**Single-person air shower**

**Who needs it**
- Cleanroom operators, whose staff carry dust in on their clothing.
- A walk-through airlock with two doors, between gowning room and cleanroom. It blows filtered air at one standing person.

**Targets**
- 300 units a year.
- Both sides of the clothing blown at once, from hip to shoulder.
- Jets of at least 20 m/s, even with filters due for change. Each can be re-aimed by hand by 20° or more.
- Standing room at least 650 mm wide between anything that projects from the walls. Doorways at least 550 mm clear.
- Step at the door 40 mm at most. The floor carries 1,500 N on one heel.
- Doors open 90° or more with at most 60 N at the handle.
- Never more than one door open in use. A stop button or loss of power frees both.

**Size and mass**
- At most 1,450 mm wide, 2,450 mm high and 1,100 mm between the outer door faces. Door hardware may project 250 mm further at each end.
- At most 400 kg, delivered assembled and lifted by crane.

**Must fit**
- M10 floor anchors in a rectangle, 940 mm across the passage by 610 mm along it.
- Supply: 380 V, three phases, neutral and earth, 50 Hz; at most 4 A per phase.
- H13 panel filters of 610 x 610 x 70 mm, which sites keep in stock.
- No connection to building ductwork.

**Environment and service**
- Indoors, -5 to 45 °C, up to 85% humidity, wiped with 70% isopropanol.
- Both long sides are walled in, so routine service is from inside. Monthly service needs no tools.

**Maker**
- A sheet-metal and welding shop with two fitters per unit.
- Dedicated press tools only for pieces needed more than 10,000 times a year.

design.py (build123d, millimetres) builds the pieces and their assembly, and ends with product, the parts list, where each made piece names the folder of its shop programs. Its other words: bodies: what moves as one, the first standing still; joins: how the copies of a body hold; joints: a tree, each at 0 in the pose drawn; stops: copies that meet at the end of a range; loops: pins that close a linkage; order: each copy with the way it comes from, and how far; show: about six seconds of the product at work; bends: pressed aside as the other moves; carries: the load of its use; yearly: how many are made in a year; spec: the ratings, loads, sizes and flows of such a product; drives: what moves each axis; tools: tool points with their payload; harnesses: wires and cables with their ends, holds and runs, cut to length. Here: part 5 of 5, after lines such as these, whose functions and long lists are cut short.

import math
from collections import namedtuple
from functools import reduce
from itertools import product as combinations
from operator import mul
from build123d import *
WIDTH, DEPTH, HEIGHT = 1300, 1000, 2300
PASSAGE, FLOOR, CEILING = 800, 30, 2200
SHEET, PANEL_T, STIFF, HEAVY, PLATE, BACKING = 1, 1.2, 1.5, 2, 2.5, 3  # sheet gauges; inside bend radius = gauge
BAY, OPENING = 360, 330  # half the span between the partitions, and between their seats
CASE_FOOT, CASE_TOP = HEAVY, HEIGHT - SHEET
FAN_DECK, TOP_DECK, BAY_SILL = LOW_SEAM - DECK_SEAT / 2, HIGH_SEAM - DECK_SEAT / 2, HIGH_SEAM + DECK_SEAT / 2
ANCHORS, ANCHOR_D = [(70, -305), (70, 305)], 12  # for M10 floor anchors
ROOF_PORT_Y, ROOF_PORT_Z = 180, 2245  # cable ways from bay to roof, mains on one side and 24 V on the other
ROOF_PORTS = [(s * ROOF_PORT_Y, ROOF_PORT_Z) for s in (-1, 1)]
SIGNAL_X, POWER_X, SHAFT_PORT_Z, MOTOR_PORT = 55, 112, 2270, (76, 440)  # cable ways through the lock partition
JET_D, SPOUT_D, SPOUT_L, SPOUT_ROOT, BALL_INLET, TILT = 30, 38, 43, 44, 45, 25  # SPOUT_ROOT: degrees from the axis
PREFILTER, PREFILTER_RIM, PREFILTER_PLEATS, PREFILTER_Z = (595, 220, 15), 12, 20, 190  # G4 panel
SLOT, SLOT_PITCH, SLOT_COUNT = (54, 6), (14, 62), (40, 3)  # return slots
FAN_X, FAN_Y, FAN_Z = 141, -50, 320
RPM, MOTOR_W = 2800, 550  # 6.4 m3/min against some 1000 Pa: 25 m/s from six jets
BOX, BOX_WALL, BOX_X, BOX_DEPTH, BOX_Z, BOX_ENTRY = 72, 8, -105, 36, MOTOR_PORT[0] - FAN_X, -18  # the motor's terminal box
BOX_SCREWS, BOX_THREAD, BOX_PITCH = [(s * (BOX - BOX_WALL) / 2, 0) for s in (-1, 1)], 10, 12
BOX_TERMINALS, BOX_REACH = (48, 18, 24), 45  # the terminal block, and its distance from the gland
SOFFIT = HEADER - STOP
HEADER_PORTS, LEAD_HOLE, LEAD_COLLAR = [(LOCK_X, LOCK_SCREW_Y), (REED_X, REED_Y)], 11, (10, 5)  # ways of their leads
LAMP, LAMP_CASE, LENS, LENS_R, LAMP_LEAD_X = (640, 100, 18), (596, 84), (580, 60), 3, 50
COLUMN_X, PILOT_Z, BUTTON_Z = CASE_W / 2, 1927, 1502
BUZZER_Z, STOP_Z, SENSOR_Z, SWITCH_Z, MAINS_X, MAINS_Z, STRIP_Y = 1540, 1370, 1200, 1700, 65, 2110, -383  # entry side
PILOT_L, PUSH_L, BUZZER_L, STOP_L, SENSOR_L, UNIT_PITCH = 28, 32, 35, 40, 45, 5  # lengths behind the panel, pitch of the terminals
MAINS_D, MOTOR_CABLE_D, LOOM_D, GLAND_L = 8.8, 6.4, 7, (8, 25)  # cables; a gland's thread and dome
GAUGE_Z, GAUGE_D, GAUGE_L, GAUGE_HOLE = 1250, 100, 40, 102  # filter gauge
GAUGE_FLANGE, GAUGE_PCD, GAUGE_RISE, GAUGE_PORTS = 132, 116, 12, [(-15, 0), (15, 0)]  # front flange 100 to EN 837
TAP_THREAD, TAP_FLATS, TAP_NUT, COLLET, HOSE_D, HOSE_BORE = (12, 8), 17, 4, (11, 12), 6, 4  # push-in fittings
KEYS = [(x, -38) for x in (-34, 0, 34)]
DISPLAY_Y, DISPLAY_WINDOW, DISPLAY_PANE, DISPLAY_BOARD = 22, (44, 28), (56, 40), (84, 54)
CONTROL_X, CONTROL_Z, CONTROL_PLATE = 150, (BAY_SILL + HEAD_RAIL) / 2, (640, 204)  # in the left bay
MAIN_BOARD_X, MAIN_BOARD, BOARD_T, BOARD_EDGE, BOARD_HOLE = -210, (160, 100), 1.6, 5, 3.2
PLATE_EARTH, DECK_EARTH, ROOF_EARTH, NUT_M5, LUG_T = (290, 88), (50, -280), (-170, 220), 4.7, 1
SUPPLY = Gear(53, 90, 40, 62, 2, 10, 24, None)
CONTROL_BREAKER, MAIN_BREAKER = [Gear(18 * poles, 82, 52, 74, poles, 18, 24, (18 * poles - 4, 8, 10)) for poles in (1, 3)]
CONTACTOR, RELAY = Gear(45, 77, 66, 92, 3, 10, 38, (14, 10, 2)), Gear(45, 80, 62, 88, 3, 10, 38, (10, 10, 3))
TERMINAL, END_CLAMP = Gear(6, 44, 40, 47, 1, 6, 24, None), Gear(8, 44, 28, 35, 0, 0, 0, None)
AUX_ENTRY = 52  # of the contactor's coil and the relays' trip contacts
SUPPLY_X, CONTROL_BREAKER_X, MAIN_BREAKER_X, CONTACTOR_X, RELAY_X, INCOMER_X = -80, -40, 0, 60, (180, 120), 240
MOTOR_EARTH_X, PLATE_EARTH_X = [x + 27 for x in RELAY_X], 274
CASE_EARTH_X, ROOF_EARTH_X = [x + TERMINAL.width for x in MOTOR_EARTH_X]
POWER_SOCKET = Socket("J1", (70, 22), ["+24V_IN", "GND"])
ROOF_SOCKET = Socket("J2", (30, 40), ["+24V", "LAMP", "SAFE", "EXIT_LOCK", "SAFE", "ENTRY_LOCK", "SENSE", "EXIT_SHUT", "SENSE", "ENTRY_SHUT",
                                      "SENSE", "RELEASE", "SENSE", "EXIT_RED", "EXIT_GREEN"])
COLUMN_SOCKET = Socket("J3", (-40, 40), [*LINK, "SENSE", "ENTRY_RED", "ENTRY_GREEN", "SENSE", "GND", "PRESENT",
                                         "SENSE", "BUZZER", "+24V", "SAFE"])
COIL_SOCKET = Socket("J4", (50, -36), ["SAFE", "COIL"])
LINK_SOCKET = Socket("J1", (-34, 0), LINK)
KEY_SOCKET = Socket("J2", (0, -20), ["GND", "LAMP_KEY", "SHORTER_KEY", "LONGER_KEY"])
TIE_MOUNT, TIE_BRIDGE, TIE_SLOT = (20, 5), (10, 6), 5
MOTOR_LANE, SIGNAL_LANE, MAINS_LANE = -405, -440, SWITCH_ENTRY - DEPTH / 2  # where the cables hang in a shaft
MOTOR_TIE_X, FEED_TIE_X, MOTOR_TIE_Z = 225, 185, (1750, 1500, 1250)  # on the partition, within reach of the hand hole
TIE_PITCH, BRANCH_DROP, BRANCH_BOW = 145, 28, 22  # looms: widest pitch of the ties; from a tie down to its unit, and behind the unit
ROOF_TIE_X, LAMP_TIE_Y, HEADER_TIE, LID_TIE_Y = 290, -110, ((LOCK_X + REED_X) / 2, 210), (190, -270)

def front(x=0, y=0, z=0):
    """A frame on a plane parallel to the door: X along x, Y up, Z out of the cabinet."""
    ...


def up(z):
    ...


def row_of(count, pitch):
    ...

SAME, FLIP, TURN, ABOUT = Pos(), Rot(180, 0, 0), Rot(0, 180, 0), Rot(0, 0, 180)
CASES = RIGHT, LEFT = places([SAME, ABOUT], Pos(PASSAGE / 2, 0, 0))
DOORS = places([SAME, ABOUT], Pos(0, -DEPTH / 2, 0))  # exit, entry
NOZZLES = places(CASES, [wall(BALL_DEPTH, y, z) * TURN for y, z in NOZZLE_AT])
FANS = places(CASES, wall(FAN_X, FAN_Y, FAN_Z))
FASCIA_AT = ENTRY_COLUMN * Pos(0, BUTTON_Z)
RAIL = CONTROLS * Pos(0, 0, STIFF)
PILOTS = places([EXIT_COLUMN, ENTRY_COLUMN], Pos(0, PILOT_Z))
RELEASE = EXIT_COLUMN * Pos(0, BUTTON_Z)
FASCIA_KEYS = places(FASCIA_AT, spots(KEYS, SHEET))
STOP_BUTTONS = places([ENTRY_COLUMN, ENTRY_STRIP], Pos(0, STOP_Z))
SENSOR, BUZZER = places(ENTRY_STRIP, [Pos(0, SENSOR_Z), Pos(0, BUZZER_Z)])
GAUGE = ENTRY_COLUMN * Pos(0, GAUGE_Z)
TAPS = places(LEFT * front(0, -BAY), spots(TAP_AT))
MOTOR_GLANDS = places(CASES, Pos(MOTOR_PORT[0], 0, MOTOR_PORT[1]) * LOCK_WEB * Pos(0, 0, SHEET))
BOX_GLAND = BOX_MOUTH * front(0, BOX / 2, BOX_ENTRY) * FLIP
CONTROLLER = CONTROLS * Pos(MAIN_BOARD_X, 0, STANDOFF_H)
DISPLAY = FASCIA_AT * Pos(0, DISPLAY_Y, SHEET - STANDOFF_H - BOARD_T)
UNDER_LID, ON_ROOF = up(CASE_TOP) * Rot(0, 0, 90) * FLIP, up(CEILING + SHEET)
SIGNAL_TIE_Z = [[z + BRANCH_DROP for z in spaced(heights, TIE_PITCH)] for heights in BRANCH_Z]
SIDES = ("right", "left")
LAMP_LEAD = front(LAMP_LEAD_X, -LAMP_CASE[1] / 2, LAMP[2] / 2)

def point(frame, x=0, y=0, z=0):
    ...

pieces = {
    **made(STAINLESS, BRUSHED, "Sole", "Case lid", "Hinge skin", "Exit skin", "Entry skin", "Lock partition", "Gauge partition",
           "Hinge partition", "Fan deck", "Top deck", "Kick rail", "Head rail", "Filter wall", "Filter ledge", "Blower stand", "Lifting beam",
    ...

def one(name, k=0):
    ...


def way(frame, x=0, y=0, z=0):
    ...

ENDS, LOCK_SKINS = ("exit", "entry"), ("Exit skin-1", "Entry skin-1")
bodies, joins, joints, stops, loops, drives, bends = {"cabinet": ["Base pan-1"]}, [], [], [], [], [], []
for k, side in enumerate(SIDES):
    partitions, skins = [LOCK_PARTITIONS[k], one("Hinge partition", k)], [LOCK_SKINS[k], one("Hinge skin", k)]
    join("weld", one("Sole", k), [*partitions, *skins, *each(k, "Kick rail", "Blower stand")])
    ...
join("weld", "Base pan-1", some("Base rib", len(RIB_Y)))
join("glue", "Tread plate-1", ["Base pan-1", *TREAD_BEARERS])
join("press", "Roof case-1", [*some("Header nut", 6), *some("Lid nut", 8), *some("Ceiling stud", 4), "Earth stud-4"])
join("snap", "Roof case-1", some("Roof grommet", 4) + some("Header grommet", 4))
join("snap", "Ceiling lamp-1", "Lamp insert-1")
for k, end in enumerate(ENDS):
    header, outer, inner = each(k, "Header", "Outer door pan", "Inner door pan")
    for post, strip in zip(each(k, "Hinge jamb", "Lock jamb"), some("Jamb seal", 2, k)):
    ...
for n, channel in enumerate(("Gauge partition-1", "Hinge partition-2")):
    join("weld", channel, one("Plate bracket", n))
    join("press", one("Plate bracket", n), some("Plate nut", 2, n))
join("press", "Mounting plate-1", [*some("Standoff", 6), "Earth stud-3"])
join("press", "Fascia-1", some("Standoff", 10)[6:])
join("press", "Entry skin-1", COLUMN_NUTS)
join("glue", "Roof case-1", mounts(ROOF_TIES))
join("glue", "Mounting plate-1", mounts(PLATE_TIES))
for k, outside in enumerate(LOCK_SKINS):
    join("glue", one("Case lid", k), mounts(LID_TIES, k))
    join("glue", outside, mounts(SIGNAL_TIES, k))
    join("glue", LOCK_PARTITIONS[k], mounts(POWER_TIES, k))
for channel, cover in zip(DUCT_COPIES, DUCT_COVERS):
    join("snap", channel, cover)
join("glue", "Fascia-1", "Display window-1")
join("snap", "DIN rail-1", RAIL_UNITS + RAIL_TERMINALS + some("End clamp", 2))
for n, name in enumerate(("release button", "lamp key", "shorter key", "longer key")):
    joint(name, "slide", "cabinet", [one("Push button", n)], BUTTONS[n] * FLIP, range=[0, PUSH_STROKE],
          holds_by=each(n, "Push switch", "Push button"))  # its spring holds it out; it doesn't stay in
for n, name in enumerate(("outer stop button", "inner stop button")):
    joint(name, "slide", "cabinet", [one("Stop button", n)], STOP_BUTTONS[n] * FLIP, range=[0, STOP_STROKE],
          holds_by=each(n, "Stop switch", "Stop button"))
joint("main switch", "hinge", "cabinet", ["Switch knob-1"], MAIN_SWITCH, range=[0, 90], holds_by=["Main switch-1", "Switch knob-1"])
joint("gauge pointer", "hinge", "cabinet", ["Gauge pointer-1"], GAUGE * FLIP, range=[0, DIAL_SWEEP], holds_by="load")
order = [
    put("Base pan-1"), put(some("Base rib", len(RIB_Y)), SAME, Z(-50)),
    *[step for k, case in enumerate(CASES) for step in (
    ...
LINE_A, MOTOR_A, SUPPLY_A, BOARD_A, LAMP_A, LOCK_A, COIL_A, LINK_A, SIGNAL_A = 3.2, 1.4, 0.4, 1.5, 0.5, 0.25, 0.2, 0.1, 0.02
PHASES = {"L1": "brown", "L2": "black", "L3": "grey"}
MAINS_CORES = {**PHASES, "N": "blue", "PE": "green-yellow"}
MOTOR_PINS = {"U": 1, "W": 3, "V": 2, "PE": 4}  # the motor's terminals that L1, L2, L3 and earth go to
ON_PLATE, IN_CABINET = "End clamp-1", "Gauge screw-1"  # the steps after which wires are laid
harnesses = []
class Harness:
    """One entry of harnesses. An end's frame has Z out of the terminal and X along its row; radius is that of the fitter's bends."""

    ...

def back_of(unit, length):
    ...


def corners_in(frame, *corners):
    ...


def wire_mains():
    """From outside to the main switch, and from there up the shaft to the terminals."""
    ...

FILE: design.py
def wire_plate():
    """Single wires with ferrules in the two ducts, laid at the bench."""
    h = Harness("Incoming wires", ON_PLATE, 16)
    h.comb(-1, h.terminals("supply", "Power supply-1", SUPPLY, SUPPLY_X, -1),
           h.terminals("control", "Control breaker-1", CONTROL_BREAKER, CONTROL_BREAKER_X, -1),
           h.terminals("main", "Main breaker-1", MAIN_BREAKER, MAIN_BREAKER_X, -1), h.terminals("incomer", "Terminal-2", TERMINAL, INCOMER_X, -1))
    for n, (phase, colour) in enumerate(PHASES.items(), 1):
        h.wire(phase, f"incomer.{n}", f"main.{n}", f"1.5 mm2 600 V {colour}", LINE_A)
    h.wire("N", "incomer.4", "supply.1", "1.5 mm2 600 V blue", SUPPLY_A)
    h.wire("L1_CONTROL", "control.1", "supply.2", "0.75 mm2 600 V brown", SUPPLY_A)

    h = Harness("Breaker wires", ON_PLATE, 16)
    h.comb(1, h.terminals("control", "Control breaker-1", CONTROL_BREAKER, CONTROL_BREAKER_X, 1),
           h.terminals("main", "Main breaker-1", MAIN_BREAKER, MAIN_BREAKER_X, 1), h.terminals("contactor", "Contactor-1", CONTACTOR, CONTACTOR_X, 1))
    for n, (phase, colour) in enumerate(PHASES.items(), 1):
        h.wire(f"{phase}_FUSED", f"main.{n}", f"contactor.{n}", f"1.5 mm2 600 V {colour}", 2 * MOTOR_A)
    h.wire("L1_FUSED", "main.1", "control.1", "1.5 mm2 600 V brown", SUPPLY_A)  # two wires in one clamp share a twin ferrule

    h = Harness("Starter wires", ON_PLATE, 16)
    h.comb(-1, h.terminals("contactor", "Contactor-1", CONTACTOR, CONTACTOR_X, -1),
           *[h.terminals(SIDES[k], one("Overload relay", k), RELAY, RELAY_X[k], -1) for k in (1, 0)])
    for side, (n, (phase, colour)) in combinations(SIDES, enumerate(PHASES.items(), 1)):
        h.wire(f"{phase}_FANS", f"contactor.{n}", f"{side}.{n}", f"1 mm2 600 V {colour}", MOTOR_A)

    h = Harness("Coil wires", ON_PLATE, 14)
    h.comb(-1, h.plug("board", "Controller board-1", CONTROLLER, COIL_SOCKET), h.terminals("coil", "Contactor-1", CONTACTOR, CONTACTOR_X, -1, AUX_ENTRY),
           *[h.terminals(SIDES[k], one("Overload relay", k), RELAY, RELAY_X[k], -1, AUX_ENTRY) for k in (1, 0)],
           lead=[point(RAIL * Pos(MAIN_BOARD_X, 0), *COIL_SOCKET.at, AUX_ENTRY)])
    for net, start, end in (("SAFE", "board.1", "right.2"), ("TRIP", "right.1", "left.2"), ("A1", "left.1", "coil.2"), ("COIL", "coil.1", "board.2")):
        h.wire(net, start, end, "AWG22 600 V violet", COIL_A)

    h = Harness("Board supply", ON_PLATE, 14)
    h.comb(1, h.plug("board", "Controller board-1", CONTROLLER, POWER_SOCKET, "VH"), h.terminals("supply", "Power supply-1", SUPPLY, SUPPLY_X, 1),
           lead=[point(RAIL * Pos(MAIN_BOARD_X, 0), *POWER_SOCKET.at, AUX_ENTRY)])
    for n, (net, colour) in enumerate(zip(POWER_SOCKET.nets, ("red", "black")), 1):
        h.wire(net, f"supply.{n}", f"board.{n}", f"0.75 mm2 {colour}", BOARD_A)


EARTH_WIRE = "1.5 mm2 green-yellow"
LUG_Z = TOP_DECK + SHEET + NUT_M5 + 3


def wire_earth():
    """The mounting plate and the left case; the roof and the right case are bonded along the right motor's cable."""
    x = PLATE_EARTH_X
    h = Harness("Plate bond", ON_PLATE, 12)
    h.run(h.terminals("rail", "Earth terminal-4", TERMINAL, x, 1),
          *corners_in(RAIL, (x, 38, TERMINAL.entry), (PLATE_EARTH[0], PLATE_EARTH[1] - 22, NUT_M5 + 3)), h.lug("stud", 2, -90), dressed=True)
    h.wire("PE", "rail.1", "stud.1", EARTH_WIRE, 0)
    h = Harness("Case bond", IN_CABINET, 25)
    h.run(h.terminals("rail", "Earth terminal-4", TERMINAL, x, -1), point(RAIL, x, LUG_Z - CONTROL_Z, TERMINAL.entry), h.lug("stud", 1, 0), dressed=True)
    h.wire("PE", "rail.1", "stud.1", EARTH_WIRE, 0)


def wire_motor(k):
    case, side, box = CASES[k], SIDES[k], FANS[k] * BOX_GLAND
    h = Harness(f"{side.title()} motor cable", IN_CABINET, 35, MOTOR_CABLE_D)
    lift, port = TIE_MOUNT[1] + MOTOR_CABLE_D / 2, POWER_X - 6
    earths = [MOTOR_EARTH_X[k]] if case is LEFT else [MOTOR_EARTH_X[k], CASE_EARTH_X, ROOF_EARTH_X]
    pins = [*[point(RAIL, RELAY_X[k] + x, RELAY.height / 2, RELAY.entry) for x, _ in row_of(RELAY.poles, RELAY.pitch)],
            *[point(RAIL, x, TERMINAL.height / 2, TERMINAL.entry) for x in earths]]
    relay = h.terminals("relay", one("Overload relay", k), RELAY, RELAY_X[k], 1, pins={str(n): at for n, at in enumerate(pins, 1)})
    if case is LEFT:
        to_shaft = [point(RAIL, RELAY_X[k], CASE_TOP - lift - CONTROL_Z, RELAY.entry), h.tie("left bay")]
    else:
        to_shaft = [point(RAIL, RELAY_X[k], ROOF_PORT_Z - CONTROL_Z, RELAY.entry), point(LEFT, -20, *ROOF_PORTS[0]),
                    *h.ties("roof motor"), *corners_in(RIGHT, (-20, *ROOF_PORTS[1]), (POWER_X, *ROOF_PORTS[1])), *h.ties("right bay")]
        h.run("right bay 2", *corners_in(RIGHT, (POWER_X - 12, DECK_EARTH[1], CASE_TOP - 2 * lift), (POWER_X, DECK_EARTH[1], LUG_Z)), h.lug("stud", k, 0))
        h.run("roof motor 1", *corners_in(ON_ROOF * up(lift), (30 - ROOF_TIE_X, ROOF_PORT_Y), (ROOF_EARTH[0] - 40, ROOF_EARTH[1])), h.lug("roof", 3, 180))
        h.wire("PE", "relay.5", "stud.1", EARTH_WIRE, 0)
        h.wire("PE", "relay.6", "roof.1", EARTH_WIRE, 0)
    h.run(relay, *to_shaft,
          *corners_in(case, (port, -BAY, SHAFT_PORT_Z), (port, MOTOR_LANE, SHAFT_PORT_Z), (port, MOTOR_LANE, MAINS_Z - 40),
                      (MOTOR_TIE_X, -BAY - lift, PILOT_Z - 60)), *h.ties(f"{side} motor"),
          *corners_in(case, (MOTOR_PORT[0], MOTOR_LANE, MOTOR_PORT[1] + 150), (MOTOR_PORT[0], MOTOR_LANE, MOTOR_PORT[1])),
          h.gland("partition", one("Cable gland", k), MOTOR_GLANDS[k]), point(box, z=MOTOR_PORT[1] - FAN_Z - BOX / 2),
          h.gland("box", one("Motor gland", k), box), slack=0.003)
    h.run("box", h.end("motor", one("Motor", k), box * up(-BOX_REACH), pitch=BOX_PITCH), slack=0)
    cores = {f"{side.upper()}_{winding}": colour for winding, colour in zip(MOTOR_PINS, PHASES.values())}
    h.cable(0.75, relay, "motor", {**cores, "PE": MAINS_CORES["PE"]}, MOTOR_A, list(MOTOR_PINS.values()))


LOOM_X = SHEET + TIE_MOUNT[1] + LOOM_D / 2


def down_shaft(h, k):
    """The way of a loom through its grommet and along the ties in the shaft."""
    return [*corners_in(CASES[k], (SIGNAL_X, -BAY, SHAFT_PORT_Z), (SIGNAL_X, MOTOR_LANE, SHAFT_PORT_Z), (SIGNAL_X - 15, MOTOR_LANE - 10, MAINS_Z),
                        (LOOM_X, SIGNAL_LANE, SIGNAL_TIE_Z[k][0] + 60)), *h.ties(f"{SIDES[k]} signal")]


def branch(h, k, key, *corners):
    """From the next tie above a unit, level round the corners (x, y), to the unit's back."""
    z = h.places[key].Z
    tie = f"{SIDES[k]} signal {sum(above > z for above in SIGNAL_TIE_Z[k])}"
    h.run(tie, *corners_in(CASES[k] * up(z), (LOOM_X + 8, SIGNAL_LANE), *corners), key, cover="sleeve")


def to_column(h, k, key):
    """A branch to a unit in the column's face."""
    x, y, _ = point(CASES[k].inverse(), *h.places[key])
    branch(h, k, key, (x, y + BRANCH_BOW))


def to_strip(h, key):
    """A branch to a unit in the chamber wall beside the entry door."""
    x, y, _ = point(LEFT.inverse(), *h.places[key])
    branch(h, 1, key, (x + BRANCH_BOW, SIGNAL_LANE), (x + BRANCH_BOW, y))


HEADER_UNITS = (("lock", "Lock magnet", LOCK_A, "pins on the lock's lead", "orange", "black"),
                ("reed", "Reed switch", SIGNAL_A, "sockets on the switch's lead", "brown", "white"))

def wire_roof():
    h = Harness("Roof loom", IN_CABINET, 25)
    floor, over, lane = CEILING + LOOM_X, CEILING + 32, -ROOF_PORT_Y
    h.run(h.plug("board", "Controller board-1", CONTROLLER, ROOF_SOCKET, fitted_in_place=True),
          *corners_in(LEFT, (SIGNAL_X + 10, ROOF_PORT_Y, CONTROL_Z + ROOF_SOCKET.at[1]), (SIGNAL_X + 10, *ROOF_PORTS[1]), (-20, *ROOF_PORTS[1])),
          *h.ties("roof signal"), *corners_in(RIGHT, (-20, *ROOF_PORTS[0]), (SIGNAL_X, *ROOF_PORTS[0])), *down_shaft(h, 0), cover="spiral")
    h.run("roof signal 3", (-30, lane + 5, floor), (LAMP_LEAD_X, LAMP_TIE_Y - 25, floor), h.tie("lamp lead"),
          h.end("lamp", "Ceiling lamp-1", up(CEILING + SHEET) * LAMP_LEAD * up(LEAD_COLLAR[1]), "lead"), cover="sleeve")
    h.run("roof signal 4", (90, lane - 5, floor), (HEADER_TIE[0], lane - 70, floor), h.tie("exit header"), cover="sleeve")
    h.run("roof signal 2", *[(-HEADER_TIE[0], y, z) for y, z in ((lane + 8, floor), (lane / 2, over), (20 - lane, over))],
          h.tie("entry header"), cover="sleeve")
    for k, (end, door) in enumerate(zip(ENDS, DOORS)):
        for (unit, name, amps, keyed, *colours), (x, y) in zip(HEADER_UNITS, HEADER_PORTS):
            key, pair = f"{end} {unit}", door * front(x, y + 45, floor)
            h.run(f"{end} header", *corners_in(door, (HEADER_TIE[0], HEADER_TIE[1] - 20, floor), (x, y + 80, floor)),
                  h.end(key, None, pair * FLIP, "JST SM 2", mates=f"{key.capitalize()} lead.plug", keyed=keyed), cover="sleeve")
            tail = Harness(f"{key.capitalize()} lead", IN_CABINET, 20)
            tail.run(tail.end("unit", one(name, k), door * Pos(x, y, SOFFIT + LEAD_COLLAR[1]), "lead"), point(door, x, y - 6, floor + 10),
                     tail.end("plug", None, pair, "JST SM 2", mates=f"Roof loom.{key}", keyed=keyed), cover="sleeve")
            nets = ("SAFE", f"{end.upper()}_LOCK") if unit == "lock" else ("SENSE", f"{end.upper()}_SHUT")
            for n, (net, colour) in enumerate(zip(nets, colours), 1):
                tail.wire(net, f"unit.{n}", f"plug.{n}", f"AWG24 {colour}", amps)
    to_column(h, 0, h.end("pilot", "Pilot lamp-1", back_of(PILOTS[0], PILOT_L), pitch=UNIT_PITCH))
    to_column(h, 0, h.end("release", "Push switch-1", back_of(RELEASE, PUSH_L), pitch=UNIT_PITCH))
    h.fan_out("board", ROOF_SOCKET, ("lamp", LAMP_A, "red", "black"), *[(f"{end} lock", LOCK_A, "orange", "black") for end in ENDS],
              *[(f"{end} reed", SIGNAL_A, "brown", "white") for end in ENDS], ("release", SIGNAL_A, "brown", "yellow"),
              ("pilot", SIGNAL_A, "brown", "red", "green"))


def wire_column():
    h = Harness("Column loom", IN_CABINET, 25)
    y, z = -MAIN_BOARD_X - COLUMN_SOCKET.at[0], CONTROL_Z + COLUMN_SOCKET.at[1]
    h.run(h.plug("board", "Controller board-1", CONTROLLER, COLUMN_SOCKET, fitted_in_place=True),
          *corners_in(LEFT, (SIGNAL_X, y, z), (SIGNAL_X, y, HEIGHT - LOOM_X)), *h.ties("loom"), *down_shaft(h, 1), cover="spiral")
    to_column(h, 1, h.end("pilot", "Pilot lamp-2", back_of(PILOTS[1], PILOT_L), pitch=UNIT_PITCH))
    to_column(h, 1, h.plug("display", "Display board-1", DISPLAY * up(BOARD_T) * FLIP, LINK_SOCKET))
    to_column(h, 1, h.end("outer stop", "Stop switch-1", back_of(STOP_BUTTONS[0], STOP_L), pitch=UNIT_PITCH))
    to_strip(h, h.end("buzzer", "Buzzer-1", back_of(BUZZER, BUZZER_L), pitch=UNIT_PITCH))
    to_strip(h, h.end("inner stop", "Stop switch-2", back_of(STOP_BUTTONS[1], STOP_L), pitch=UNIT_PITCH))
    to_strip(h, h.end("sensor", "Presence sensor-1", back_of(SENSOR, SENSOR_L), "lead"))
    h.fan_out("board", COLUMN_SOCKET, ("display", LINK_A, "red", "black", "white", "yellow", "green", "grey"),
              ("pilot", SIGNAL_A, "brown", "red", "green"), ("sensor", SIGNAL_A, "brown", "blue", "black"),
              ("buzzer", SIGNAL_A, "brown", "violet"))
    for net, start, end in (("+24V", "board.15", "outer stop.1"), ("STOP", "outer stop.2", "inner stop.1"), ("SAFE", "inner stop.2", "board.16")):
        h.wire(net, start, end, "AWG22 orange", 2 * LOCK_A + COIL_A)


def wire_keys():
    h = Harness("Key wires", "Board screw-7", 10)
    rear, (x, y) = -PUSH_L - 28, KEY_SOCKET.at
    fork = point(FASCIA_AT, x, DISPLAY_Y + y - 14, rear)
    h.run(h.plug("board", "Display board-1", DISPLAY * up(BOARD_T) * TURN, KEY_SOCKET), point(FASCIA_AT, x, DISPLAY_Y + y, rear),
          h.node("holds", "fork", {"at": fork, "along": way(FASCIA_AT, y=-1)}, fork), dressed=True)
    for n, (net, at, key) in enumerate(zip(KEY_SOCKET.nets[1:], KEYS, FASCIA_KEYS), 2):
        h.run("fork", point(FASCIA_AT, *at, rear), h.end(net.lower(), one("Push switch", n - 1), back_of(key, PUSH_L), pitch=UNIT_PITCH), dressed=True)
        h.wire(net, f"board.{n}", f"{net.lower()}.2", "AWG26 white", SIGNAL_A)
    commons = ["board", *[net.lower() for net in KEY_SOCKET.nets[1:]]]
    for start, end in zip(commons, commons[1:]):
        h.wire("GND", f"{start}.1", f"{end}.1", "AWG26 black", SIGNAL_A)


def pipe_gauge():
    for n, (name, tap, port) in enumerate(zip(("Low", "High"), TAPS, GAUGE_PORTS)):
        h = Harness(f"{name} pressure hose", IN_CABINET, 36, HOSE_D)
        ends = tap * up(COLLET[1]), back_of(GAUGE * Pos(*port), GAUGE_L + COLLET[1])
        h.run(h.end("tap", one("Pressure tap", n), ends[0], "fitting"), *[point(end, z=38) for end in ends],
              h.end("gauge", "Filter gauge-1", ends[1], "fitting"))
        h.entry["cables"].append({"kind": f"PU hose {HOSE_D}x{HOSE_BORE}", "d": HOSE_D, "from": "tap", "to": "gauge"})


wire_plate()
wire_earth()
wire_mains()
wire_motor(0)
wire_motor(1)
wire_roof()
wire_column()
wire_keys()
pipe_gauge()

product = {
    "name": "Single-person stainless air shower",
    "yearly": 300,
    "pieces": pieces, "bodies": bodies, "joins": joins, "joints": joints, "stops": stops, "loops": loops, "drives": drives,
    "bends": bends, "harnesses": harnesses,
    "tools": [{"on": "Tread plate-1", "at": [0, 0, FLOOR], "payload_kg": 150}],
    "carries": [{"on": ["Tread plate-1"], "newtons": 1500}],
    "order": order,
    "show": [
        {"move": {"entry door": 90}, "light": True, "seconds": 1},
        {"move": {"entry door": 0}, "seconds": 1},
        {"move": {f"nozzle {n + 1}.tilt": 15 for n in range(len(NOZZLES))}, "seconds": 0.5},
        {"move": {"right fan": 1440, "left fan": 1440, "gauge pointer": 65}, "seconds": 2, "steady": True},
        {"move": {"exit door": 100, "gauge pointer": 0}, "seconds": 1.5},
        {"move": {"exit door": 0}, "seconds": 1.5},
    ],
    "spec": {
        "size": [WIDTH, None, HEIGHT],
        "grams": 364000,
        "volts": 380, "watts": 1200, "rpm": RPM, "bar": 0.01, "range_c": [-5, 45],
        "meets": ["air", "isopropanol"],
        "wetted": ["Filter wall-1", "Nozzle panel-1", "Nozzle dish-1", "Nozzle ball-1", "Nozzle retainer-1", "Nozzle seal-1"],
        "mates": [[one("Sole", k), f"holes {ANCHORS[1][1] - ANCHORS[0][1]}"] for k in range(2)],
        "flows": [{"of": "air", "bar": 0.01, "bore": JET_D, "in": point(case, 0, SLOT_PITCH[0] / 2, PREFILTER_Z),
                   "out": point(NOZZLES[6 * k + 1], z=SPOUT_L - 5)} for k, case in enumerate(CASES)],
    },
}
